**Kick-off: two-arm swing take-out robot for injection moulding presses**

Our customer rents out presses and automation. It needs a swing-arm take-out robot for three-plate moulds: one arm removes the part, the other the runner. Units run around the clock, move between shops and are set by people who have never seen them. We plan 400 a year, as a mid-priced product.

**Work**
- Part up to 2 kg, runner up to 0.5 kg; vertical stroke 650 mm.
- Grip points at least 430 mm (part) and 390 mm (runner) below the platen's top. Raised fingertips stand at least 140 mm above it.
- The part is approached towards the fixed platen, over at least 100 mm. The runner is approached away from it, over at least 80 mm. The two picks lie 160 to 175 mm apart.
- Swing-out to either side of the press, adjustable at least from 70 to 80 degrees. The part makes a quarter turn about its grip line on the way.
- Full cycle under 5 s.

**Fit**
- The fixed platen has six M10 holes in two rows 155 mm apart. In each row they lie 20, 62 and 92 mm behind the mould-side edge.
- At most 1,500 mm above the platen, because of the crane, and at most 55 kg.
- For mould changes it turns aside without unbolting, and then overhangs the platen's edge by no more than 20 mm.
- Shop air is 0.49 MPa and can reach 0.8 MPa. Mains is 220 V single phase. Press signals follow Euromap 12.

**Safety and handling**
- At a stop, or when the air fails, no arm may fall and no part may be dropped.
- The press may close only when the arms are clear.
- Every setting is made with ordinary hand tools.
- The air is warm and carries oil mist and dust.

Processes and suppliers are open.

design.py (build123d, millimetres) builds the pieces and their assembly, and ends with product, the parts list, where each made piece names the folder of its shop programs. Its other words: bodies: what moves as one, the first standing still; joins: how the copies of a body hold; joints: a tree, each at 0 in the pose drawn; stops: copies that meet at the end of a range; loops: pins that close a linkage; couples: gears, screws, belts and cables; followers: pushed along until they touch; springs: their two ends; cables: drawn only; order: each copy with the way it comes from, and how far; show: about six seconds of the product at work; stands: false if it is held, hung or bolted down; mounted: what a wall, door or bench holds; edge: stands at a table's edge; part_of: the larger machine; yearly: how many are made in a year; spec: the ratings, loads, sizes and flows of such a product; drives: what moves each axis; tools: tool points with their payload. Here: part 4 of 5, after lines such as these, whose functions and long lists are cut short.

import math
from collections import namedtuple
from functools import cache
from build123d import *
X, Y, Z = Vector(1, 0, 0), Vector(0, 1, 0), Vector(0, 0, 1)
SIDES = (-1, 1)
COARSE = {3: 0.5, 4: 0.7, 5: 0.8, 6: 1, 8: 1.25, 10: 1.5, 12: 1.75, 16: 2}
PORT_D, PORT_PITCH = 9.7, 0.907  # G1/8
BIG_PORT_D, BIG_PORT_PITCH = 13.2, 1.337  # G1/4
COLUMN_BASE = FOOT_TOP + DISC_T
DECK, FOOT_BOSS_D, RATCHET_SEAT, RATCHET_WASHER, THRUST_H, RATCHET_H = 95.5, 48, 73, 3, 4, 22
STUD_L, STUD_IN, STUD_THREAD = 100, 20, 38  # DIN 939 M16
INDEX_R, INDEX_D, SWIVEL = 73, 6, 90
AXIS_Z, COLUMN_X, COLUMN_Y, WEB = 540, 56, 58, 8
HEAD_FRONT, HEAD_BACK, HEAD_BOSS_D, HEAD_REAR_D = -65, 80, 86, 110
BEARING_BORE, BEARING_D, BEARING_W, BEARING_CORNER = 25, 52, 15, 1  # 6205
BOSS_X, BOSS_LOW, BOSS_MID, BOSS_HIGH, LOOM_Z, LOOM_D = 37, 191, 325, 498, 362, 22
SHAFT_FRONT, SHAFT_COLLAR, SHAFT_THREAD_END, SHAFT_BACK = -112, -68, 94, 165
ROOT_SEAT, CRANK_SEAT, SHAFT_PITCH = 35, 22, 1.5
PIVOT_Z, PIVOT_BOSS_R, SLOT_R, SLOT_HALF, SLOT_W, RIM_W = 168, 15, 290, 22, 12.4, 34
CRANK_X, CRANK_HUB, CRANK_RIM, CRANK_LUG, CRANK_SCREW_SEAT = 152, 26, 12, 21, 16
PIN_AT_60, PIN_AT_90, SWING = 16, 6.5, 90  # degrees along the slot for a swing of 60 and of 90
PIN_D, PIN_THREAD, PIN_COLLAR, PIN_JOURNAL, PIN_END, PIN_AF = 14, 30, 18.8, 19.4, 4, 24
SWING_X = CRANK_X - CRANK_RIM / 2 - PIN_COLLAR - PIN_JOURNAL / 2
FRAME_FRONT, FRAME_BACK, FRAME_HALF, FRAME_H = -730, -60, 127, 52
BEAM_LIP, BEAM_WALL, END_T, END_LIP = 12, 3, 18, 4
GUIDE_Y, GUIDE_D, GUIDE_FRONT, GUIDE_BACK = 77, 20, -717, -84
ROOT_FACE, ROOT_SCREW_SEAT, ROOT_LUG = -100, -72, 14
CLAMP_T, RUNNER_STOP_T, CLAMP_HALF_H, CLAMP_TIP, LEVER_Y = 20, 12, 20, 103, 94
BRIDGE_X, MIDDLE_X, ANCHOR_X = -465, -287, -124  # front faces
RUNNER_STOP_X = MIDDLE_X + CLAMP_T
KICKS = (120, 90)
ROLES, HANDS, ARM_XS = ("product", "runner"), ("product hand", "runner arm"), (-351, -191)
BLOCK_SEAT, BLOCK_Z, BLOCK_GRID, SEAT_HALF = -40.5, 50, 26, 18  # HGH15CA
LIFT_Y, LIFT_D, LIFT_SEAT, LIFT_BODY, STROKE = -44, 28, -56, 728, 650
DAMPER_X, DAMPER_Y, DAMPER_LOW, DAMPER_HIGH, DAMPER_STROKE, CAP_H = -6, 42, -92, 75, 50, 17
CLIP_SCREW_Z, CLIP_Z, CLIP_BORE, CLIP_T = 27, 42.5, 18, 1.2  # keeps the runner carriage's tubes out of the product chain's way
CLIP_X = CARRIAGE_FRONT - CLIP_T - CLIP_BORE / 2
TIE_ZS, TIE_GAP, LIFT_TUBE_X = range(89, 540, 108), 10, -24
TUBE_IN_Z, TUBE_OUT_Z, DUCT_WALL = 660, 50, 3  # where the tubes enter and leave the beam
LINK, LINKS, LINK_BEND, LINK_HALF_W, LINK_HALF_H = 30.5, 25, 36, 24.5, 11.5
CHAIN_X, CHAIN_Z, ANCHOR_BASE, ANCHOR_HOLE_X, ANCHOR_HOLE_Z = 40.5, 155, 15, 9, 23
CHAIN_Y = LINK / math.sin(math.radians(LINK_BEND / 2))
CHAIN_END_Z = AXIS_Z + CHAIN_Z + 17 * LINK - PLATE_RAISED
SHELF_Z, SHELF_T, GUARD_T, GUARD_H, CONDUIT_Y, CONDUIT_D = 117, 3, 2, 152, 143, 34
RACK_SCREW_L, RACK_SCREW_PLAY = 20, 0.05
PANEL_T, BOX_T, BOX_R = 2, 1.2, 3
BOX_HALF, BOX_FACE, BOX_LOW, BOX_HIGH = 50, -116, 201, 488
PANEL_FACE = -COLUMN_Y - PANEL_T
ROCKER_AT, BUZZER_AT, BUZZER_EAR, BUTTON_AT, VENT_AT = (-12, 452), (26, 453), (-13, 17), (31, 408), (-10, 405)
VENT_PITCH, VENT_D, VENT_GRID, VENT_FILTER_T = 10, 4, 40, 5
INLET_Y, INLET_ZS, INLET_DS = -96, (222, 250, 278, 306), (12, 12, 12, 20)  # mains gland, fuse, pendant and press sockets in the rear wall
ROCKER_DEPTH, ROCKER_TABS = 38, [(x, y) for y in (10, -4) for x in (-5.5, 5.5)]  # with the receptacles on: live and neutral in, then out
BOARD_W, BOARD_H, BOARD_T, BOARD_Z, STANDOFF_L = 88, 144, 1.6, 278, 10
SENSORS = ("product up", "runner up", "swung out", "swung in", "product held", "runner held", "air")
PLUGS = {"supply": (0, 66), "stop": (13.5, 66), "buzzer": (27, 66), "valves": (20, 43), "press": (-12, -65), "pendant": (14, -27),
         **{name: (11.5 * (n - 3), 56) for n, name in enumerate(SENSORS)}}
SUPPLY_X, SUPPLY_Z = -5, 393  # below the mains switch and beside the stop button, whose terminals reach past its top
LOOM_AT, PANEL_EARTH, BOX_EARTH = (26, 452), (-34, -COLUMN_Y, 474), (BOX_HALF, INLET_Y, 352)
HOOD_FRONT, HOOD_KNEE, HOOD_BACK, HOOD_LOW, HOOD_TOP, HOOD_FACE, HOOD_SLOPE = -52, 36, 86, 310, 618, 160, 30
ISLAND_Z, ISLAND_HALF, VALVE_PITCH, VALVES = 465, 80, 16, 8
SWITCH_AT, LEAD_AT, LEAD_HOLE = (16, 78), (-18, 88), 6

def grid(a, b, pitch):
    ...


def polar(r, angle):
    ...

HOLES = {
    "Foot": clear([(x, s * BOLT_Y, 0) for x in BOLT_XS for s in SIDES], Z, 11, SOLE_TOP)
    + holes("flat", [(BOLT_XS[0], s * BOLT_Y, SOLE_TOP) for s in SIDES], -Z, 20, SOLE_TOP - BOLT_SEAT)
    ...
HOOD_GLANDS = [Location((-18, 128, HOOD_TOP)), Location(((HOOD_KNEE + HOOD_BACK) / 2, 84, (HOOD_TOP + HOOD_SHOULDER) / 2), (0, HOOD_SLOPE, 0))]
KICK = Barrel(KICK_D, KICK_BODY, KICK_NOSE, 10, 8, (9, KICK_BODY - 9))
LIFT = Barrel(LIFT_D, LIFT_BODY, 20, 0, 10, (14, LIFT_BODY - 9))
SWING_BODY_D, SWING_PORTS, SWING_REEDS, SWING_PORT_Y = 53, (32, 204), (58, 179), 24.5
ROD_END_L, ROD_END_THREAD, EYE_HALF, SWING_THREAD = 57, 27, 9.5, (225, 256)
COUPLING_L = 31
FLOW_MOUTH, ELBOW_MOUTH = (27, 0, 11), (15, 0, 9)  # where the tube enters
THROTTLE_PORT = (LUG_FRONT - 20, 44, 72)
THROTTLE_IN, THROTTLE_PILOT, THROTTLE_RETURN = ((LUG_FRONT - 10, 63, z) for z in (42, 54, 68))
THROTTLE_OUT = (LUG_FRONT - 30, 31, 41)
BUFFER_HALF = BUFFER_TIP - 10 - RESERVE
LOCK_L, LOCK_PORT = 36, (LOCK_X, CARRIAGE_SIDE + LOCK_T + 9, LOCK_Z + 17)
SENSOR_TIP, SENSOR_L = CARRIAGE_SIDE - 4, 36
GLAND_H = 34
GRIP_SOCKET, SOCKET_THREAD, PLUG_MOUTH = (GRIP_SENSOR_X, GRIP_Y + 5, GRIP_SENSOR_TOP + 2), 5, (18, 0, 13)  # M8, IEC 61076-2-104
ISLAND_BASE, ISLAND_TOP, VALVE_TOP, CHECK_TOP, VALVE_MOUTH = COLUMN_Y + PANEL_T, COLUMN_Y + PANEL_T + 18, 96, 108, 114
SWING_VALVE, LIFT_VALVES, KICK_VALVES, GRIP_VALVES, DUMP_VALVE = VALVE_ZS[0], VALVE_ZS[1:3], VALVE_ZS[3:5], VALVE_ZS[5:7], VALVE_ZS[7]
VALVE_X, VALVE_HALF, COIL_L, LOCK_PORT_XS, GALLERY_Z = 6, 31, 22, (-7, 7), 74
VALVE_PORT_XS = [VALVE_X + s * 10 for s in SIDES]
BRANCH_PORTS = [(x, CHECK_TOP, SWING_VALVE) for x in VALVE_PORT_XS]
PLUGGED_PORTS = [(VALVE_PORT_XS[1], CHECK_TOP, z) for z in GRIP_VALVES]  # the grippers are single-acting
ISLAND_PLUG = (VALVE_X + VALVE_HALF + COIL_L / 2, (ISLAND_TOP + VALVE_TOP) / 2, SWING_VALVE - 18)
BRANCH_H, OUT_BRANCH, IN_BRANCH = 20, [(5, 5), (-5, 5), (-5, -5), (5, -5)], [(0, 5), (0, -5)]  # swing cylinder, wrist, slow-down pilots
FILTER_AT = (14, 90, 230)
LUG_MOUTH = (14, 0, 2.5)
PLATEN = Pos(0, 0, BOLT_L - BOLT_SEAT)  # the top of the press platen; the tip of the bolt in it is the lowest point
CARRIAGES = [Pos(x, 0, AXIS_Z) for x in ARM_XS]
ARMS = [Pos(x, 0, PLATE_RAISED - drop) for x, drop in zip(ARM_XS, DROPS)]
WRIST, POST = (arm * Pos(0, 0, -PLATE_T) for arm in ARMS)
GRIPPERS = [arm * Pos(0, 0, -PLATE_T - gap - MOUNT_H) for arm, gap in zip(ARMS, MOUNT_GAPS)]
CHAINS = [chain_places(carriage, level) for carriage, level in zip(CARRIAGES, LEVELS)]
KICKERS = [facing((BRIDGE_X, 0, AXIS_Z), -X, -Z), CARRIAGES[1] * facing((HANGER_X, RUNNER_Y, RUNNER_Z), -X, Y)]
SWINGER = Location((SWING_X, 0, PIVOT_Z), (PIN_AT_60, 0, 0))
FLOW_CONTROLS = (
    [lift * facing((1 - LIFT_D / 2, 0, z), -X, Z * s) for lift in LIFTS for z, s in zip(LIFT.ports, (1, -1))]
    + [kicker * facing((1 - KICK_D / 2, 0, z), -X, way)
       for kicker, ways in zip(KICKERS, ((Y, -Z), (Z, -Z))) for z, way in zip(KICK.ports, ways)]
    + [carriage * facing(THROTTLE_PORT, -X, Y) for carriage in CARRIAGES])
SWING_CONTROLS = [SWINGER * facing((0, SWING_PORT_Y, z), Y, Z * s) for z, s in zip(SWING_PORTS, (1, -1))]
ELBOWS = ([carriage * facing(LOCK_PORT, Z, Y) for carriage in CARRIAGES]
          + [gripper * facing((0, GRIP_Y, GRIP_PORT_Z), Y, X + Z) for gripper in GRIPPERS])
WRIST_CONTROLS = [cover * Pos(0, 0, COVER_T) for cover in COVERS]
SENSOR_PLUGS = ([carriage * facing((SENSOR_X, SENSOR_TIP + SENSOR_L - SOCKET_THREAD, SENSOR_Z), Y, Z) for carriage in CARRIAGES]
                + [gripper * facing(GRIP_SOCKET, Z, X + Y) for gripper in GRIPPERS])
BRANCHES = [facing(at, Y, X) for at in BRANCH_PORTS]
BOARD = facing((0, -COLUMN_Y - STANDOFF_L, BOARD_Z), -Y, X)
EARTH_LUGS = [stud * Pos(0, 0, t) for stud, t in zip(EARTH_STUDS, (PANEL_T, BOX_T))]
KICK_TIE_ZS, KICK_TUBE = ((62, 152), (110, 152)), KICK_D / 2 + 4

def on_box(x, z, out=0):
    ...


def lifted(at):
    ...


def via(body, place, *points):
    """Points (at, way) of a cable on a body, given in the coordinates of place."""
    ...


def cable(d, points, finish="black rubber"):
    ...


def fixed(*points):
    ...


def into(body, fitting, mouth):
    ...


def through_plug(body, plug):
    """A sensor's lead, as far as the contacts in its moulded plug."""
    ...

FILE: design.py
# Each loop is long enough for its carriage at the front of the frame, swung out to either side. The conduits are corrugated
CONDUIT_LOOPS = [
    [("column", (12, 215, 785), (0.2, 1, 0.7)), ("column", (-66, 360, 852), (-1, 0.15, 0.15)),
     ("product carriage", (-250, 290, 858), (-1, -1, -0.25)), ("product carriage", (-312, 192, 787), (-0.15, -0.8, -1))],
    [("column", (196, 68, 745), (0.3, 0, 1)), ("column", (100, 118, 898), (-1, 0.3, 0.25)), ("runner carriage", (-98, 152, 866), (-0.8, 0, -1))]]


def conduit(k, u=0, v=0):
    """The way through conduit k from the valve hood to the shelf, u and v off its middle."""
    start, end = HOOD_GLANDS[k], CARRIAGES[k] * Pos(CHAIN_X, CONDUIT_Y, SHELF_Z)
    middle = [[body, Vector(at) + Y * v + Y.cross(Vector(way)).normalized() * u, Vector(way).normalized()] for body, at, way in CONDUIT_LOOPS[k]]
    return (via("column", start, ((u, v, -14), Z), ((u, v, GLAND_H), Z)) + middle
            + via(f"{ROLES[k]} carriage", end, ((-u, v, GLAND_H), -Z), ((-u, v, -14), -Z)))


def from_valve(k, mouth, u, v):
    x, y, z = mouth
    rise = [((x, max(140 + v, y + 15), z + 32), Z)] if z < GRIP_VALVES[0] else [((x, y + 15, z + 15), Z)]
    over_the_coils = [((36 + u, 124 + v, 545), (0.3, -0.7, 1))] if k and z < GRIP_VALVES[0] else []
    return fixed((mouth, Y), *rise, *over_the_coils) + conduit(k, u, v)


SWING_OUT, SWING_IN = ([tuple((place * Pos(*at, BRANCH_H)).position) for at in outlets] for place, outlets in zip(BRANCHES, (OUT_BRANCH, IN_BRANCH)))


def down_the_arm(k, lane):
    """From under the shelf through the drag chain and the beam, and out behind the arm's end plate."""
    side, x, y = ROLES[k], (-15.5, -2.3, 2.3, 15.5)[lane], (-2.3, -2.3, 2.3, 2.3)[lane]
    inside, step = (0, 5, 0, 5)[lane], (3, -3, 3, -3)[lane]
    return (via(f"{side} carriage", CARRIAGES[k], ((CHAIN_X + x, (CHAIN_Y + CONDUIT_Y) / 2, SHELF_Z - 40), -Y), ((CHAIN_X + x, CHAIN_Y - 1, SHELF_Z - 12), Z))
            + [point for n, link in enumerate(CHAINS[k]) for point in via(f"{side} link {n + 1}", link, ((x, 0, LINK / 2), Z))]
            + via(f"{side} arm", ARMS[k], ((CHAIN_X + x, 0, CHAIN_END_Z - 40), -Z), ((11 + inside / 2, y, TUBE_IN_Z + step), (-0.6, 0, -1)),
                  ((inside, y, TUBE_IN_Z - 45), -Z), ((inside, y, TUBE_OUT_Z + 45), -Z), ((11 + inside / 2, y, TUBE_OUT_Z - step), (0.6, 0, -1)),
                  ((28 + inside, y, 0), -Z)))

def at_plug(name, shift=0):
    x, y = PLUGS[name]
    return via("column", BOARD, ((x + shift, y, BOARD_T), Z), ((x + shift, y, 10), Z))


LOOM = [((11, -99, 366), Z), ((11, -99, 420), Z), ((LOOM_AT[0], PANEL_FACE - 4, LOOM_AT[1]), Y), ((LOOM_AT[0], 2 - COLUMN_Y, LOOM_AT[1]), Y),
        ((13, -30, 407), (-0.4, 0, -1)), ((0, -WEB / 2, LOOM_Z), Y), ((0, ISLAND_BASE + 6, LOOM_Z), Y)]


def in_loom(name, u=0, v=0):
    """From a plug on the board, over the power supply and through the column into the valve box; u and v off the loom's middle."""
    return at_plug(name) + fixed(*((Vector(at) + X * u + X.cross(Vector(way)) * v, way) for at, way in LOOM))


def input_lead(name):
    return in_loom(name, *polar(6, 180 - 360 / len(SENSORS) * SENSORS.index(name)))


def through_clip(u, v):
    return [((CLIP_X + u, y, CLIP_Z + v), -Y) for y in (8, -8)]


def arm_cables(k):
    side, carriage, own = ROLES[k], f"{ROLES[k]} carriage", lambda *points: via(f"{ROLES[k]} carriage", CARRIAGES[k], *points)
    lift, kick, grip = ([(x, VALVE_MOUTH, zs[k]) for x in VALVE_PORT_XS] for zs in (LIFT_VALVES, KICK_VALVES, GRIP_VALVES))
    holder = carriage if k else "bridge"
    along_barrel = via(holder, KICKERS[k], *[((-KICK_TUBE, 0, z), Z) for z in KICK_TIE_ZS[k]])
    to_kick = [own(((-26, 134 + 4 * n, 40 + 8 * n), (-1, -0.5, -0.2))) for n in range(2)]
    if k:  # through the clip, and down inside the near side beam to the cylinder that rides with the carriage
        for n, s in enumerate(SIDES):
            to_kick[n] += own(((-69, 48, CLIP_Z + s * 3.1), -Y), *through_clip(-4.7, s * 3.1))
        to_kick[0] += own(((-50, -72, 36), (1, -1, -0.1)), ((-30, -107, 0), -Z), ((-29, -108, -30), (0.15, -0.15, -1)))
        to_kick[1] += own(((-57, -74, 36), (1, -1.2, -0.1)), ((-38, -107, 0), -Z), ((-40, -109, -30), (-0.2, -0.3, -1)), ((-54, -120, -54), (-1, -0.3, -0.8)))
    else:  # across the carriage, and through a hanging loop that pays out the kick stroke
        for n, x in enumerate((-83, -90)):
            to_kick[n] += own(((x - 2, 30, 46), (0, -1, -0.2)), ((x, -18, 4), -Z), ((x, -38, -24), -Y), ((x, -58, 14), Z))
        to_kick[0] += own(((-106, -62, 34), -X))
        to_kick[1] += own(((-116, -52, 42), (-1, 0.4, 0)), ((-148, -16, 26), (-1, 1, -0.5)))
    tubes = [
        (8, from_valve(k, lift[0], 8.5, 0) + own(((0, 118, 46), (-1, -0.6, -0.2)), (THROTTLE_IN, -Y))),
        (8, own((THROTTLE_OUT, -Y), *through_clip(2.5, -4.1), ((-44, -40, 33), (1, -0.5, -0.4)), ((LIFT_TUBE_X, LIFT_Y, 2), -Z))
         + into(carriage, FLOW_CONTROLS[2 * k], FLOW_MOUTH)),
        (6, own((THROTTLE_RETURN, Y), ((-29, 99, 72), Y), ((-47.5, 117.5, 73), -X), ((-66, 99, 73), -Y)) + into(carriage, FLOW_CONTROLS[8 + k], FLOW_MOUTH)[1:]),
        (4, from_valve(k, SWING_OUT[2 + k], -4.5, 3) + own(((-5, 108, 58), (-1, -0.7, -0.2)), (THROTTLE_PILOT, -Y))),
        (8, from_valve(k, lift[1], 4, 7.7) + own(((-22, 124, 52), (-1, -0.6, -0.1)), ((-57, 46, 53), -Y), *through_clip(2.5, 4.1),
                                                 ((-46, -39, 54), (1, -0.6, 0.5)), *[((LIFT_TUBE_X, LIFT_Y, z), Z) for z in (TIE_ZS[0] - 8, TIE_ZS[-1])])
         + into(carriage, FLOW_CONTROLS[2 * k + 1], FLOW_MOUTH)),
        (6, from_valve(k, kick[0], 5.5, -7.5) + to_kick[0] + into(holder, FLOW_CONTROLS[4 + 2 * k], FLOW_MOUTH)),
        (6, from_valve(k, kick[1], 0.5, -1) + to_kick[1] + along_barrel + into(holder, FLOW_CONTROLS[5 + 2 * k], FLOW_MOUTH)),
        (4, from_valve(k, (LOCK_PORT_XS[k], VALVE_MOUTH, ISLAND_Z + GALLERY_Z), -3, 10) + own(((20, 142, 0), -Z)) + into(carriage, ELBOWS[k], ELBOW_MOUTH)),
        (4, from_valve(k, grip[0], -1, -10.5) + down_the_arm(k, 2) + via(f"{side} arm", GRIPPERS[k], ((36, 18, 28 - 14 * k), (0, 0.6, -1)))
         + into(HANDS[k], ELBOWS[2 + k], ELBOW_MOUTH)),
        (3, input_lead(f"{side} up") + fixed(((30 + 4 * k, 124, 410), Z), ((30 + 4 * k, 124, 520), Z)) + conduit(k, -7.5, 7.5)
         + own(((40, 142, 0), -Z)) + through_plug(carriage, SENSOR_PLUGS[k])),
        (3, input_lead(f"{side} held") + fixed(((30 + 4 * k, 130, 410), Z), ((30 + 4 * k, 130, 520), Z)) + conduit(k, -10.5, 2.5) + down_the_arm(k, 3)
         + via(f"{side} arm", GRIPPERS[k], ((44, 32, 22), (0, 0.8, -1))) + via(HANDS[k], GRIPPERS[k], ((24, 45, 4), (-1, 0, -0.2)))
         + through_plug(HANDS[k], SENSOR_PLUGS[2 + k]))]
    if k == 0:
        tubes += [(4, from_valve(0, outlets[1], u, v) + down_the_arm(0, lane) + via("product arm", WRIST, ((31 + 5 * lane, s * 25, -22), (0, s, -0.6)))
                   + into("product arm", WRIST_CONTROLS[lane], ELBOW_MOUTH))
                  for lane, (outlets, s, u, v) in enumerate(zip((SWING_OUT, SWING_IN), SIDES, (-6, -10), (-8.5, -3.5)))]
    return [cable(CONDUIT_D, conduit(k)[1:-1], "black plastic"), *(cable(*tube) for tube in tubes)]


def box_wire(finish, *points):
    return cable(2, fixed(*points), f"{finish} plastic")


TABS = [(ROCKER_AT[0] + x, BOX_FACE + ROCKER_DEPTH, ROCKER_AT[1] + z) for x, z in ROCKER_TABS]
PANEL_LUG, BOX_LUG = (tuple((lug * Pos(*LUG_MOUTH)).position) for lug in EARTH_LUGS)
TERMINALS = [(SUPPLY_X + x, PANEL_FACE - 8, SUPPLY_Z + 39) for x in (-8, 0, -16, 8, 16)]  # live, neutral, earth, minus, plus
CABLES = [
    *arm_cables(0), *arm_cables(1),
    # Swing cylinder and its two switches
    *(cable(6, fixed((mouth, Y), ((mouth[0] + 8, 148, 380), (0.3, 0, -1)), ((30 + 8 * n, 103, HOOD_LOW + 6), -Z), ((30 + 8 * n, 103, HOOD_LOW - 6), -Z),
                     ((84, 72, 272 - 10 * n), (1, -1, 0))) + into("swing barrel", SWING_CONTROLS[n], FLOW_MOUTH))
      for n, mouth in enumerate((SWING_OUT[0], SWING_IN[0]))),
    *(cable(3, input_lead(name) + fixed(((44 + 4 * n, 96, HOOD_LOW + 6), -Z), ((44 + 4 * n, 96, HOOD_LOW - 6), -Z), ((140, 45, 282 + 6 * n), (0.8, -1, 0)))
            + via("swing barrel", SWINGER, ((36, 14, z + s * 42), (-0.3, -1, -s)), ((30.5, 0, z + s * 11), Z * -s)))
      for n, (name, z, s) in enumerate(zip(("swung in", "swung out"), SWING_REEDS, (1, -1)))),
    # Air supply and pressure switch
    cable(8, fixed((Vector(FILTER_AT) - X * 34, -X), ((-50, 96, 262), Z), ((0, 100, HOOD_LOW + 4), (0.2, 0, 1)), ((0, 140, 362), Z),
                   ((0, VALVE_MOUTH, ISLAND_Z - GALLERY_Z), -Y))),
    cable(4, fixed(((0, ISLAND_BASE + 12, ISLAND_Z + ISLAND_HALF), Z), ((*SWITCH_AT, HOOD_TOP - 9), Z))),
    cable(3, input_lead("air") + fixed(((-38, 114, 398), Z), ((-38, 114, 535), Z), ((*LEAD_AT, HOOD_TOP - 6), Z),
                                   ((*LEAD_AT, HOOD_TOP + 6), Z), ((SWITCH_AT[0] - 20, SWITCH_AT[1], HOOD_TOP + 40), (1, 0, 0.8)))),
    # Valve cable
    cable(7, in_loom("valves") + fixed((ISLAND_PLUG, Z)), "grey plastic"),
    # Mains
    cable(7, fixed(((170, 160, 3.5), -Y), ((168, 80, 110), (0, -0.4, 1)), ((158, -20, 205), (-0.2, -1, 0.4)),
                   ((BOX_HALF + 26, INLET_Y, INLET_ZS[0]), -X), ((BOX_HALF - 10, INLET_Y, INLET_ZS[0]), -X))),
    box_wire("brown", ((BOX_HALF - 10, INLET_Y, INLET_ZS[0] + 2), -X), ((18, INLET_Y - 4, INLET_ZS[0] + 15), Z), ((BOX_HALF - 22, INLET_Y, INLET_ZS[1] - 2), X)),
    *(box_wire(colour, (start, -X), ((0, -110, start[2] + 8), (-1, 0, 0.5)), ((-38 - 4 * n, -109, 300), Z), ((-38 - 4 * n, -106, 420), Z),
               ((-36 - 4 * n, -80, 456 + 4 * n), (0, 1, 0.3)), ((TABS[n][0] - 9, -70 + 3 * n, TABS[n][2]), X), (TABS[n], -Y))
      for n, (colour, start) in enumerate((("brown", (BOX_HALF - 22, INLET_Y - 3, INLET_ZS[1] + 2)), ("blue", (BOX_HALF - 10, INLET_Y - 2, INLET_ZS[0]))))),
    *(box_wire(colour, (TABS[2 + n], Y), (TERMINALS[n], -Z)) for n, colour in enumerate(("brown", "blue"))),
    box_wire("green", ((BOX_HALF - 10, INLET_Y + 2, INLET_ZS[0]), -X), ((10, -105, 250), Z), ((24, -107, 312), (0.4, 0, 1)), (BOX_LUG, Z)),
    box_wire("green", (BOX_LUG, -Z), ((30, -108, 328), -X), ((-40, -98, 360), (-0.3, 0.3, 1)), ((-42, -72, 420), Z), (PANEL_LUG, Z)),
    box_wire("green", (PANEL_LUG, -Z), (TERMINALS[2], -Z)),
    # 24 V, both contacts of the stop button, buzzer and the two sockets
    *(cable(2, at_plug("supply", shift) + fixed(((14, -88 + shift, 348), (1, 0, 0.2)), ((28 - shift, -72, 372), Z), ((28 + shift, -68, 430), Z),
                                                ((17, -68, 443 + 2 * shift), -X), (TERMINALS[3 + n], -Z)), colour)
      for n, (shift, colour) in enumerate(((1.25, "black plastic"), (-1.25, "red plastic")))),
    *(cable(2, at_plug("stop", shift) + fixed(((30 + shift, -92, 362), Z), ((BUTTON_AT[0] + shift, -82, 396), Z),
                                              ((BUTTON_AT[0] + shift, BOX_FACE + 22, BUTTON_AT[1]), -Y)), "red plastic")
      for shift in (-3.75, -1.25, 1.25, 3.75)),
    *(cable(2, at_plug("buzzer", shift) + fixed(((43, -86 + shift, 370), Z), ((44, -88 + shift, 440), Z),
                                                ((BUZZER_AT[0] + 6, BOX_FACE + BOX_T + 14, BUZZER_AT[1] + 4 + shift), (-1, -1, 0))), colour)
      for shift, colour in ((-1.25, "red plastic"), (1.25, "black plastic"))),
    cable(5, at_plug("pendant") + fixed(((BOX_HALF - 10, INLET_Y, INLET_ZS[2]), X)), "grey plastic"),
    cable(7, at_plug("press") + fixed(((PLUGS["press"][0], -101, 242), Z), ((BOX_HALF - 10, INLET_Y, INLET_ZS[3]), X)), "grey plastic"),
]

# ---------------------------------------------------------------- pieces

WHITE, ANODISED, BLACK = "white paint", "#dcdad6 anodised aluminium", "black plastic"
CAST, BAR, PROFILE, SHEET, BRACKET = "aluminium A356", "aluminium 6061-T6", "aluminium 6063-T6", "steel DC01", "structural steel S355"


def thread(male, d, at, way, length, pitch=None):
    return {"male": male, "d": d, "pitch": pitch or COARSE[d], "from": Vector(at), "to": Vector(at) + way * length}


def made(name, material, finish=None, outer=(), **more):
    tapped = [thread(False, h.d, h.at, h.way, h.depth, h.pitch) for h in HOLES.get(name, []) if h.kind == "tap"]
    return {name: {"folder": name.lower().replace(" ", "_"), "material": material, "finish": finish or material, "threads": [*tapped, *outer], **more}}


def unit(what, material, finish, grams, *threads, **more):
    return {"bought": what, "material": material, "finish": finish, "grams": grams, "threads": list(threads), **more}


def barrel_threads(size):
    return [thread(True, 22, (0, 0, 0), -Z, size.nose, 1.5), *(thread(False, PORT_D, (1 - size.d / 2, 0, z), X, 6, PORT_PITCH) for z in size.ports)]


def lock_nut(d, pitch, height, material, grams):
    return unit(f"lock nut {'G1/8' if d == PORT_D else f'M{d}x{pitch}'}", material, BLACK if material == "PA6" else "nickel", grams,
                thread(False, d, (0, 0, 0), Z, height, pitch))


BLACK_SCREWS = {
    "Disc screw": "ISO10642 M6x16", "Hub screw": "ISO4762 M8x30", "Beam screw": "ISO7380 M6x16", "Front guide screw": "ISO4762 M8x20",
    "Rear guide screw": "ISO4762 M8x25", "Hanger screw": "ISO4762 M6x20", "Post screw": "ISO4762 M4x14", "Block screw": "ISO4762 M4x8",
    "Throttle screw": "ISO4762 M3x25", "Lock screw": "ISO4762 M4x40", "Bracket screw": "ISO4762 M5x12", "Fixed end screw": "ISO7380 M4x12",
    "Moving end screw": "ISO7380 M4x12", "Rail screw": "ISO4762 M4x16", "Flag screw": "ISO7380 M4x10", "Plate screw": "ISO4762 M5x20",
    "Stop screw": "ISO4762 M6x25", "Wrist screw": "ISO4762 M4x20", "Cover screw": "ISO4762 M4x12", "Mount screw": "ISO4762 M3x16",
    "Cap screw": "ISO4762 M4x12", "Grip switch screw": "ISO4762 M3x8", "Box screw": "ISO4762 M5x12", "Island screw": "ISO4762 M4x25",
    "Hood screw": "ISO7380 M4x6", "Lid screw": "ISO7380 M4x6", "Panel screw": "ISO7380 M5x12", "Runner stop screw": "ISO4762 M6x35",
    "Tube clip screw": "ISO7380 M4x8",
    "Steady screw": "ISO4026 M5x6", "Nose screw": "ISO4026 M5x6"}  # these two have nylon tips, which spare barrel and thread
STANDARD = {
    "Cheek screw": "ISO7380 M3x8", "Board screw": "ISO7380 M3x6", "Supply screw": "ISO7380 M4x6", "Control panel screw": "ISO7380 M5x12",
    "Buzzer screw": "ISO7380 M3x6", "Bridge stop bolt": "ISO4017 M8x60", "Anchor stop bolt": "ISO4017 M8x25", "Stop bolt nut": "ISO4035 M8",
    "Kick rod nut": "ISO4035 M8", "Crank nut": "ISO7040 M12", "Rod end nut": "ISO4035 M14x1.5", "Kick absorber nut": "ISO4035 M14x1.5",
    "Lift absorber nut": "ISO4035 M20x1.5", "Arm up switch nut": "ISO4035 M8x1", "Lift rod nut": "ISO4035 M10x1.25",
    "Ratchet washer": "ISO7089 M16", "Crank washer": "ISO7089 M12", "Earth washer": "ISO7089 M4", "Pivot clip": "DIN6799 10",
    "Limit pin": "ISO2338 10x30", "Cheek pin": "ISO2338 4x26", "Roller pin": "ISO2338 3x18", "Standoff": "STANDOFF M3x10",
    "Vent screw": "ISO7380 M3x6", "Rack screw nut": "ISO4035 M8", "Earth stud": "STUD M4x10", "Earth nut": "ISO10511 M4",
    **dict.fromkeys(("Valve panel nut", "Lid nut", "Supply nut", "Fixed end nut", "Moving end nut"), "CLINCH M4"),
    "Bearing outer ring": "BEARING 6205", "Bearing inner ring": "BEARING 6205", "Mains gland": "GLAND M12",
    "Cover seal": "ORING 21x2", "Rack seal": "ORING 16x2", "Plug seal": "ORING 17x2", "Piston seal": "ORING 16x2"}
SWING_CYLINDER, KICK_CYLINDER = "air cylinder 50 x 125, cushioned, with rear eye", "air cylinder 20 x 150"
LIFT_CYLINDER, LOCK_CYLINDER = "air cylinder 25 x 650", "compact air cylinder 20 x 10, spring extended"
LIFT_ABSORBER, KICK_ABSORBER = "double-ended shock absorber ACD2050, spring return", "double-ended shock absorber ACD1410, spring return"
LINEAR_GUIDE, STOP_BUTTON = "linear guide HGH15CA, rail 900 with two blocks", "latching stop push button 16 mm, 2 NC, 24 V 3 A"

PIECES = {
    **made("Foot", CAST, WHITE), **made("Column", CAST, WHITE), **made("Crank", "ductile iron", WHITE),
    **made("Root bracket", CAST, WHITE), **made("Carriage", CAST, WHITE), **made("End plate", BAR, WHITE),
    **made("Swivel disc", "mild steel S235", "blackened steel"), **made("Swivel bush", "phosphor bronze"),
    **made("Swing shaft", "alloy steel 42CrMo4", "blackened steel",
           [thread(True, BEARING_BORE, (HEAD_BACK - 1, 0, 0), X, SHAFT_THREAD_END - HEAD_BACK + 1, SHAFT_PITCH)]),
    **made("Pivot pin", "steel C45", "zinc steel", [thread(True, 12, (0, 0, 0), -Z, PIN_THREAD)]),
    **made("Side beam", PROFILE, ANODISED), **made("Arm beam", PROFILE, ANODISED), **made("Guide rod", "hardened shaft steel", "chrome"),
    **made("Kick bridge", BAR, ANODISED), **made("Middle stop", BAR, ANODISED), **made("Kick anchor", BAR, ANODISED),
    **made("Cylinder hanger", BAR, ANODISED), **made("Arm plate", BAR, "#8d908f anodised aluminium"),
    **made("Depth stop", BAR, ANODISED), **made("Stop jaw", BAR, ANODISED),
    **made("Lock bracket", BRACKET, "zinc steel"), **made("Chain shelf", BRACKET, WHITE), **made("Chain guard", SHEET, WHITE),
    **made("Chain flag", BRACKET, WHITE), **made("Control panel", SHEET, "zinc steel"), **made("Control box", SHEET, WHITE),
    **made("Valve panel", SHEET, WHITE), **made("Valve hood", SHEET, WHITE), **made("Valve lid", SHEET, WHITE),
    **made("Wrist housing", BAR, "#4a4744 anodised aluminium"), **made("Wrist cover", BAR, ANODISED), **made("Wrist bush", "phosphor bronze"),
    **made("Rack piston", "alloy steel 42CrMo4", "blackened steel"), **made("Pinion shaft", "alloy steel 42CrMo4", "blackened steel"),
    **made("Wrist sleeve", "phosphor bronze"), **made("Runner post", "alloy steel 42CrMo4", "zinc steel"),
    **made("Gripper mount", BAR, ANODISED), **made("Mount cap", BAR, ANODISED), **made("Gripper body", BAR, ANODISED),
    **made("Bore plug", BAR), **made("Wedge piston", "alloy steel 42CrMo4", "blackened steel"),
    **made("Gripper cheek", "mild steel S235", "nickel"), **made("Finger", "alloy steel 42CrMo4", "nickel"), **made("Roller", "steel C45", "blackened steel"),
    **made("Return spring", "spring steel"), **made("Jaw spring", "spring steel"), **made("IO board", "FR4", "green plastic"),
    **made("Runner stop", BAR, ANODISED), **made("Bushing spacer", BAR),
    **{name: {"bought": what, "finish": "blackened steel"} for name, what in BLACK_SCREWS.items()},
    **{name: {"bought": what} for name, what in STANDARD.items()},
    "Platen bolt": {"bought": "ISO4762 M10x30", "finish": "blackened steel", "hosted": True},
    "Ratchet lever": unit("ratchet clamping lever with M16 nut", "steel", "zinc steel", 220, thread(False, 16, (0, 0, 0), -Z, RATCHET_H)),
    "Swivel stud": unit("double-ended stud DIN 939 M16 x 100, 8.8", "steel", "zinc steel", 170, thread(True, 16, (0, 0, 0), Z, STUD_THREAD),
                        thread(True, 16, (0, 0, STUD_L), Z, STUD_IN)),
    "Thrust bearing": unit("needle thrust bearing AXK 1730 with two washers AS 1730", "steel", "steel", 12),
    "Clamp lever": unit("adjustable clamping lever M8 x 35", "zinc", "black paint", 85, thread(True, 8, (0, 0, 0), -Z, 35)),
    "Index sleeve": unit("spring index plunger M12 with pull ring", "steel", "chrome", 18, thread(True, 12, (0, 0, 0.5), Z, 17.5, 1.5)),
    "Index pin": unit("spring index plunger M12 with pull ring", "steel", "chrome", 12),
    "Bearing circlip": unit("circlip DIN 472 52 x 2", "spring steel", "blackened steel", 9, flexible=True),
    "Bushing circlip": unit("circlip DIN 472 32 x 1.2", "spring steel", "blackened steel", 2, flexible=True),
    "Shaft nut": unit("bearing lock nut KM5, self-locking", "steel", "steel", 28, thread(False, BEARING_BORE, (0, 0, 0), Z, 7, 1.5)),
    "Root key": unit("parallel key DIN 6885 10 x 8 x 32", "steel", "steel", 19),
    "Crank key": unit("parallel key DIN 6885 6 x 6 x 22", "steel", "steel", 6),
    "Crank circlip": unit("circlip DIN 471 22 x 1.2", "spring steel", "blackened steel", 1.5, flexible=True),
    "Swing barrel": unit(SWING_CYLINDER, "aluminium", "aluminium", 700,
                         *(thread(False, BIG_PORT_D, (0, SWING_PORT_Y, z), -Y, 6, BIG_PORT_PITCH) for z in SWING_PORTS)),
    "Swing rod": unit(SWING_CYLINDER, "steel", "chrome", 390, thread(True, 14, (0, 0, SWING_THREAD[0]), Z, SWING_THREAD[1] - SWING_THREAD[0], 1.5)),
    "Rod end": unit("rod end PHS14, M14 x 1.5", "steel", "zinc steel", 160, thread(False, 14, (0, 0, -ROD_END_L), Z, ROD_END_THREAD, 1.5)),
    "Reed switch": unit("reed switch 24 V with band clip", "PA6", BLACK, 15, flexible=True),
    "Kick barrel": unit(KICK_CYLINDER, "aluminium", "aluminium", 190, *barrel_threads(KICK)),
    "Kick rod": unit(KICK_CYLINDER, "steel", "chrome", 100, thread(True, KICK.rod, (0, 0, 0), Z, 20)),
    "Rod coupling": unit("floating joint M8", "steel", "zinc steel", 55, thread(True, 8, (0, 0, 0), -Z, 10), thread(False, 8, (0, 0, COUPLING_L), -Z, 13)),
    "Ball bushing": unit("linear ball bearing LM20UU", "steel", "steel", 87),
    "Kick absorber": unit(KICK_ABSORBER, "steel", "blackened steel", 65, thread(True, 14, (0, 0, 0), Z, 2 * BUFFER_HALF, 1.5)),
    "Kick absorber plunger": unit(KICK_ABSORBER, "steel", "#d9532b plastic", 6),
    "Lift absorber": unit(LIFT_ABSORBER, "steel", "blackened steel", 300, thread(True, 20, (0, 0, 0), Z, DAMPER_HIGH - DAMPER_LOW, 1.5)),
    "Lift absorber rod": unit(LIFT_ABSORBER, "steel", "chrome", 18),
    "Lift absorber cap": unit(LIFT_ABSORBER, "PA6", "#d9532b plastic", 5),
    "Rest pin": unit("hardened rest pin M6, hexagon 10, 16 high", "steel", "nickel", 12, thread(True, 6, (0, 0, 0), -Z, 10)),
    "Tube clip": unit("nylon P-clip for an 18 mm bundle", "PA6", BLACK, 1),
    "Lift barrel": unit(LIFT_CYLINDER, "aluminium", "#eeeeea anodised aluminium", 480, *barrel_threads(LIFT)),
    "Lift rod": unit(LIFT_CYLINDER, "steel", "chrome", 490, thread(True, LIFT.rod, (0, 0, 0), Z, 28, 1.25)),
    "Profile rail": unit(LINEAR_GUIDE, "steel", "nickel", 1305),
    "Rail block": unit(LINEAR_GUIDE, "steel", "#b0303a plastic", 180, *(thread(False, 4, (BLOCK_SEAT, *at), X, 5) for at in grid(0, 0, BLOCK_GRID))),
    "Throttle valve": unit("air-piloted 2/2 slow-down valve G1/8, normally open, with check valve and bypass ports", "aluminium", "aluminium", 65,
                           thread(False, PORT_D, THROTTLE_PORT, X, 6, PORT_PITCH)),
    "Lock cylinder": unit(LOCK_CYLINDER, "aluminium", "aluminium", 80, thread(False, 5, LOCK_PORT, -Z, 5)),
    "Lock pin": unit(LOCK_CYLINDER, "steel", "chrome", 16),
    "Arm up switch": unit("inductive proximity sensor M8 with M8 connector, 2 mm on all metals, 24 V PNP", "brass", "nickel", 12,
                          thread(True, 8, (0, 0, 0), Z, SENSOR_L, 1)),
    "Grip switch": unit("magnetic cylinder sensor with slotted tab and M8 connector, 24 V PNP", "PA6", "#24382e plastic", 6,
                        thread(True, 8, GRIP_SOCKET, Z, SOCKET_THREAD, 1)),
    "Sensor plug": unit("angled M8 cable socket, 3 pin, moulded on its lead", "TPU", BLACK, 5, thread(False, 8, (0, 0, 0), Z, SOCKET_THREAD, 1)),
    "Piston magnet": unit("neodymium ring magnet 18 x 8.1 x 4, axial", "steel", "nickel", 6),
    "Chain link": unit("drag chain link 17 x 38, R48", "PA6-GF30", "#26272b plastic", 14),
    "Chain fixed end": unit("drag chain end bracket 17 x 38, with pins", "PA6-GF30", "#26272b plastic", 16),
    "Chain moving end": unit("drag chain end bracket 17 x 38, with eyes", "PA6-GF30", "#26272b plastic", 16),
    "Swing flow control": unit("push-in elbow flow control G1/4", "brass", "#3c3c40 plastic", 32, thread(True, BIG_PORT_D, (0, 0, 0), -Z, 4.5, BIG_PORT_PITCH)),
    # Those on the lift cylinders take 8 mm tube, the others 6 mm
    "Flow control": unit("push-in elbow flow control G1/8", "brass", "#3c3c40 plastic", 20, thread(True, PORT_D, (0, 0, 0), -Z, 4.5, PORT_PITCH)),
    "Wrist flow control": unit("push-in elbow flow control M5 for 4 mm tube, meter-out", "brass", "nickel", 8, thread(True, 5, (0, 0, 0), -Z, 3.5)),
    **dict.fromkeys(("Rack guide ring", "Piston guide ring"), unit("slit piston guide ring 20 x 17 x 3", "acetal (POM)", "white plastic", 0.4, flexible=True)),
    "Rack bumper": unit("polyurethane cushion ring 12 x 6 x 4, 90 Shore A, with air grooves in its face", "TPU", "#d8c27a plastic", 0.4),
    "Rack screw": unit("socket head thrust screw M8 x 20 with acetal tip", "steel", "blackened steel", 12, thread(True, 8, (0, 0, 0), -Z, RACK_SCREW_L)),
    "Rod bush": unit("wrapped PTFE-lined plain bush 15 x 17 x 12", "steel", "steel", 4),
    "Elbow": unit("push-in elbow fitting M5 for 4 mm tube", "brass", "nickel", 6, thread(True, 5, (0, 0, 0), -Z, 3.5)),
    "Lift tie": unit("cable tie 4.5 x 160", "PA6", BLACK, 1),
    "Kick tie": unit("cable tie 4.5 x 120", "PA6", BLACK, 1),
    "Power supply": unit("enclosed power supply 220 V to 24 V 30 W", "steel", "zinc steel", 200),
    "Mains switch": unit("rocker switch KCD4, 2 pole, 250 V 16 A, with four insulated 6.3 mm receptacles", "PA6", BLACK, 16),
    "Buzzer": unit("panel buzzer 24 V", "ABS", BLACK, 8, *(thread(False, 3, (s * BUZZER_EAR[0], s * BUZZER_EAR[1], 0), -Z, 5) for s in SIDES)),
    "Vent filter": unit("mesh dust filter for a 50 mm fan opening, with four M3 inserts", "PA6", BLACK, 6,
                        *(thread(False, 3, (*at, 0), -Z, VENT_FILTER_T) for at in grid(0, 0, VENT_GRID))),
    "Stop button body": unit(STOP_BUTTON, "brass", "chrome", 28, thread(True, 16, (0, 0, 0), -Z, 22, 1)),
    "Stop button cap": unit(STOP_BUTTON, "PC", "#b01820 plastic", 2),
    "Fuse holder": unit("panel fuse holder with fuse 5 x 20, 250 V T1 A", "bakelite", BLACK, 8, thread(True, 12, (0, 0, 0), -Z, 22, 1.5)),
    "Pendant socket": unit("panel socket M12, 8 pin, A-coded", "brass", "nickel", 10, thread(True, 12, (0, 0, 0), -Z, 10, 1.5)),
    "Press socket": unit("panel socket M23, 16 pin, for a 20 hole", "brass", "nickel", 40, thread(True, 20, (0, 0, 0), -Z, 10, 1.5)),
    "Earth lug": unit("crimp ring terminal M4 for two 0.75 mm2 wires", "copper", "nickel", 1),
    "Stop button nut": lock_nut(16, 1, 3, "brass", 3), "Panel nut": lock_nut(12, 1.5, 3, "brass", 2), "Press socket nut": lock_nut(20, 1.5, 3, "brass", 5),
    "Pressure switch nut": lock_nut(PORT_D, PORT_PITCH, 3, "brass", 2), "Gland nut": lock_nut(32, 1.5, 6, "PA6", 4),
    "Grommet": unit("rubber grommet for a 22 hole", "rubber", "black rubber", 2),
    "Lead grommet": unit("rubber grommet for a 6 hole", "rubber", "black rubber", 0.3),
    **dict.fromkeys(("Beam grommet", "Shelf grommet"), unit("oblong rubber grommet for a 20 by 44 hole", "rubber", "black rubber", 1.5)),
    "Hood grommet": unit("oblong rubber grommet for a 24 by 68 hole", "rubber", "black rubber", 1.5),
    "Valve island": unit("manifold with eight 15 mm solenoid valves, 15 coils 24 V 1 W on one plug: five 5/3 exhaust-centre on double pilot check plates "
                         "with manual release, two bistable 5/2 fed from the inlet through a check valve, one 3/2 normally closed soft-start dump valve",
                         "aluminium", "aluminium", 1400, *(thread(False, PORT_D, at, -Y, 6, PORT_PITCH) for at in BRANCH_PORTS + PLUGGED_PORTS)),
    **{name: unit(what, "brass", "nickel", grams, thread(True, PORT_D, (0, 0, 0), -Z, 5, PORT_PITCH)) for name, what, grams in (
        ("Swing out branch", "push-in double Y fitting G1/8, for one 6 and three 4 mm tubes", 18),
        ("Swing in branch", "push-in Y fitting G1/8, for a 6 and a 4 mm tube", 13), ("Port plug", "blanking plug G1/8 with sealing ring", 6))},
    "Filter regulator": unit("air filter regulator G1/4 with gauge, bracket and key-locked knob, 0.8 MPa", "aluminium", "aluminium", 290),
    "Pressure switch": unit("air pressure switch G1/8, 24 V", "aluminium", "aluminium", 110, thread(True, PORT_D, (0, 0, 0), -Z, 9, PORT_PITCH)),
    "Conduit gland": unit("conduit gland M32 for corrugated conduit 34", "PA6", BLACK, 30, thread(True, 32, (0, 0, 0), -Z, 11, 1.5)),
}


# ---------------------------------------------------------------- bodies and joints

def ids(name, *numbers):
    return [f"{name}-{n}" for n in numbers]


def share(k, *pieces):
    """The copies of arm k: one of each piece named, or so many of a (name, count). With k = 0, the first copies of any piece."""
    counted = [piece if isinstance(piece, tuple) else (piece, 1) for piece in pieces]
    return [f"{name}-{k * count + n + 1}" for name, count in counted for n in range(count)]


def spot(place, *at):
    return (place * Pos(*at)).position if at else place.position


def joint(name, kind, on, moves, at, axis, low, high, **more):
    return {"name": name, "type": kind, "on": on, "moves": moves, "at": lifted(at), "axis": axis, "range": [low, high], **more}


def joined(copies, other, how):
    return [[copy, other, how] for copy in copies]


BRIDGE_RUN = FRAME_FRONT + END_T - BRIDGE_X
PIN_SHIFT = PIN_AT_90 - PIN_AT_60
PIVOT, GUIDE_AT = (SWING_X, 0, PIVOT_Z), lambda x: (x + CLAMP_T / 2, -GUIDE_Y, AXIS_Z)
SPREAD = 12
SET_UP = {"bridge setting": -sum(KICKS) - SPREAD, "middle setting": -KICKS[1] - SPREAD, "runner setting": -KICKS[1]}  # the clamps, set for full kicks

BODIES = {
    "foot": share(0, "Foot", "Platen bolt", "Swivel disc", ("Disc screw", 2), "Swivel bush"),
    "column": share(0, "Column", "Swivel stud", "Ratchet lever", "Thrust bearing", "Ratchet washer", "Limit pin", "Index sleeve",
                    ("Bearing outer ring", 2), ("Bearing circlip", 2),
                    "Pivot pin", "Pivot clip", "Control panel", ("Control panel screw", 2), "Control box", ("Box screw", 4), "IO board",
                    ("Standoff", 6), ("Board screw", 6), "Power supply", ("Supply screw", 2), ("Supply nut", 2), ("Earth stud", 2), ("Earth lug", 2),
                    ("Earth washer", 2), ("Earth nut", 2), "Mains switch", "Buzzer", ("Buzzer screw", 2), "Stop button body", "Stop button nut",
                    "Mains gland", "Fuse holder", "Pendant socket", "Press socket", ("Panel nut", 3), "Press socket nut", ("Grommet", 2),
                    "Vent filter", ("Vent screw", 4), "Valve panel", "Swing out branch", "Swing in branch", ("Port plug", 2),
                    ("Panel screw", 6), "Valve island", ("Island screw", 4), ("Valve panel nut", 8), "Valve hood", ("Hood screw", 4), "Hood grommet",
                    "Valve lid", ("Lid nut", 4), ("Lid screw", 4), "Lead grommet", "Filter regulator", "Pressure switch", "Pressure switch nut",
                    ("Conduit gland", 2), ("Gland nut", 2)),
    "stop button": ["Stop button cap-1"],
    "index pin": ["Index pin-1"],
    "frame": share(0, "Swing shaft", ("Bearing inner ring", 2), "Shaft nut", "Root key", "Crank key", "Crank circlip", "Crank", ("Hub screw", 2),
                   "Root bracket", "End plate", ("Side beam", 2), ("Beam screw", 12), ("Guide rod", 2), ("Front guide screw", 2), ("Rear guide screw", 2)),
    "crank pin": ["Pivot pin-2", "Pivot clip-2", "Crank washer-1", "Crank nut-1"],
    "swing barrel": share(0, "Swing barrel", ("Reed switch", 2), ("Swing flow control", 2)),
    "swing rod": share(0, "Swing rod", "Rod end", "Rod end nut"),
    "bridge": share(0, "Kick bridge", ("Clamp lever", 2), "Bridge stop bolt", "Stop bolt nut", "Kick barrel", "Nose screw", ("Kick tie", 2))
    + ids("Flow control", 5, 6),
    "middle stop": ["Middle stop-1", "Clamp lever-3"],
    "runner stop": ["Runner stop-1", "Runner stop screw-1"],
    "anchor": ["Kick anchor-1", "Clamp lever-4", "Anchor stop bolt-1", "Stop bolt nut-2", "Kick rod-2", "Kick rod nut-2"],
    "product carriage": share(0, "Kick rod", "Kick rod nut", "Rod coupling"),
    "runner carriage": share(0, "Cylinder hanger", ("Hanger screw", 2), "Tube clip", "Tube clip screw")
    + share(1, "Kick barrel", "Nose screw", ("Kick tie", 2)) + ids("Flow control", 7, 8),
    "product arm": share(0, "Wrist housing", ("Wrist screw", 4), ("Wrist cover", 2), ("Cover seal", 2), ("Cover screw", 8), "Wrist bush", "Wrist sleeve",
                         ("Wrist flow control", 2), "Rack screw", "Rack screw nut"),
    "runner arm": share(0, "Runner post", ("Post screw", 4)),
    "wrist rack": share(0, "Rack piston", ("Rack seal", 2), ("Rack guide ring", 2), ("Rack bumper", 2)),
    "product hand": ["Pinion shaft-1"],
}
JOINTS = [
    joint("swivel", "hinge", "foot", "column", (0, 0, COLUMN_BASE), Z, -SWIVEL, 0, after={"index": 7}, holds_by=["Swivel disc-1", "Column-1"]),
    joint("index", "slide", "column", "index pin", (-INDEX_R, 0, COLUMN_BASE + 10), Z, 0, 7),
    joint("stop button", "slide", "column", "stop button", spot(on_box(*BUTTON_AT, 8)), Y, 0, 3),
    # With the pin in the other half of the crank's slot, the frame swings as far to the other side
    joint("swing", "hinge", "column", "frame", (0, 0, AXIS_Z), X, -SWING, 0, after={"swing setting": PIN_SHIFT}),
    joint("swing setting", "hinge", "frame", "crank pin", (CRANK_X, 0, PIVOT_Z), X, -SLOT_HALF - PIN_AT_60, SLOT_HALF - PIN_AT_60,
          after={"swing": 0}, holds_by=["Crank washer-1", "Crank-1"]),
    joint("swing pivot", "hinge", "column", "swing barrel", PIVOT, X, -SLOT_HALF - PIN_AT_60, SLOT_HALF - PIN_AT_60),
    joint("swing stroke", "slide", "swing barrel", "swing rod", spot(SWINGER, 0, 0, 200), SWINGER.z_axis.direction, 0, 125),
    joint("bridge setting", "slide", "frame", "bridge", GUIDE_AT(BRIDGE_X), X, BRIDGE_RUN, 0, holds_by=["Kick bridge-1", "Guide rod-1"]),
    joint("middle setting", "slide", "frame", "middle stop", GUIDE_AT(MIDDLE_X), X, BRIDGE_RUN, 0,
          after={"bridge setting": BRIDGE_RUN}, holds_by=["Middle stop-1", "Guide rod-1"]),
    joint("runner setting", "slide", "frame", "runner stop", GUIDE_AT(RUNNER_STOP_X), X, BRIDGE_RUN, 0,
          after={"bridge setting": BRIDGE_RUN, "middle setting": BRIDGE_RUN}, holds_by=["Runner stop-1", "Guide rod-1"]),
    joint("anchor setting", "slide", "frame", "anchor", GUIDE_AT(ANCHOR_X), X, BRIDGE_RUN, ROOT_FACE - ANCHOR_X - CLAMP_T,
          after=dict.fromkeys(SET_UP, BRIDGE_RUN), holds_by=["Kick anchor-1", "Guide rod-1"]),
    # The clamps can be set for any kick up to the cylinders' 150; these are the rated strokes
    joint("product kick", "slide", "bridge", "product carriage", spot(KICKERS[0]), X, 0, KICKS[0], after=SET_UP),
    joint("runner kick", "slide", "anchor", "runner carriage", spot(KICKERS[1]), X, -KICKS[1], 0, after=SET_UP),
]
STOPS = [
    {"joint": "swivel", "at": 0, "between": ["Limit pin-1", "Swivel disc-1"]},
    {"joint": "swivel", "at": -SWIVEL, "between": ["Limit pin-1", "Swivel disc-1"]},
    {"joint": "bridge setting", "at": BRIDGE_RUN, "between": ["Kick bridge-1", "End plate-1"]},
    {"joint": "anchor setting", "at": ROOT_FACE - ANCHOR_X - CLAMP_T, "between": ["Kick anchor-1", "Root bracket-1"]},
    {"joint": "product kick", "at": KICKS[0], "between": ["Carriage-1", "Middle stop-1"]},
    {"joint": "runner kick", "at": -KICKS[1], "between": ["Carriage-2", "Runner stop-1"]},
]
JOINS = [
    ["Swivel bush-1", "Foot-1", "press"], ["Limit pin-1", "Column-1", "press"], ["Mains switch-1", "Control box-1", "snap"],
    *joined(["Crank-1", "Root bracket-1"], "Swing shaft-1", "clamp"), *joined(ids("Reed switch", 1, 2), "Swing barrel-1", "clamp"),
    *joined(ids("Bearing outer ring", 1, 2), "Column-1", "press"),
    ["Bearing inner ring-1", "Swing shaft-1", "press"],  # the rear one slides on its seat, so that the shaft nut takes out the end play
    ["Wrist bush-1", "Wrist housing-1", "press"], *joined(ids("Rack bumper", 1, 2), "Rack piston-1", "press"), ["Earth stud-2", "Control box-1", "press"],
    *joined(share(0, ("Standoff", 6), ("Supply nut", 2), "Earth stud"), "Control panel-1", "press"),
    *joined(share(0, ("Valve panel nut", 8)), "Valve panel-1", "press"), *joined(share(0, ("Lid nut", 4)), "Valve hood-1", "press"),
]

# Rated at 0.49 MPa, peak at 0.8 MPa, without friction; kicks and lifts on their weaker, rod side.
# The swing cylinder's 962 N have a lever of 42 mm at home and 90 at most; the rating takes the 75 mm at 90 degrees, where the load is greatest
# The wrist gives 1.4 N m. Its flow controls set 300 degrees a second for a sprue, and the swing's 130 for a 2 kg part: 0.03 J for the rack's bumpers.
DRIVES = [{"joint": "swing", "by": ["Swing barrel-1", "Swing rod-1"], "rated": 72, "peak": 118, "speed": 130},
          {"joint": "wrist rack", "by": ["Wrist housing-1", "Rack piston-1"], "rated": 154, "peak": 251, "speed": 47}]
FOLLOWERS, SPRINGS = [], []
KICK_STRIKERS = [("Bridge stop bolt-1", "Middle stop-1"), ("Runner stop-1", "Anchor stop bolt-1")]
LOOPS = [{"between": ["swing rod", "crank pin"], "at": spot(PLATEN * SWINGER, 0, 0, SLOT_R), "axis": X}]
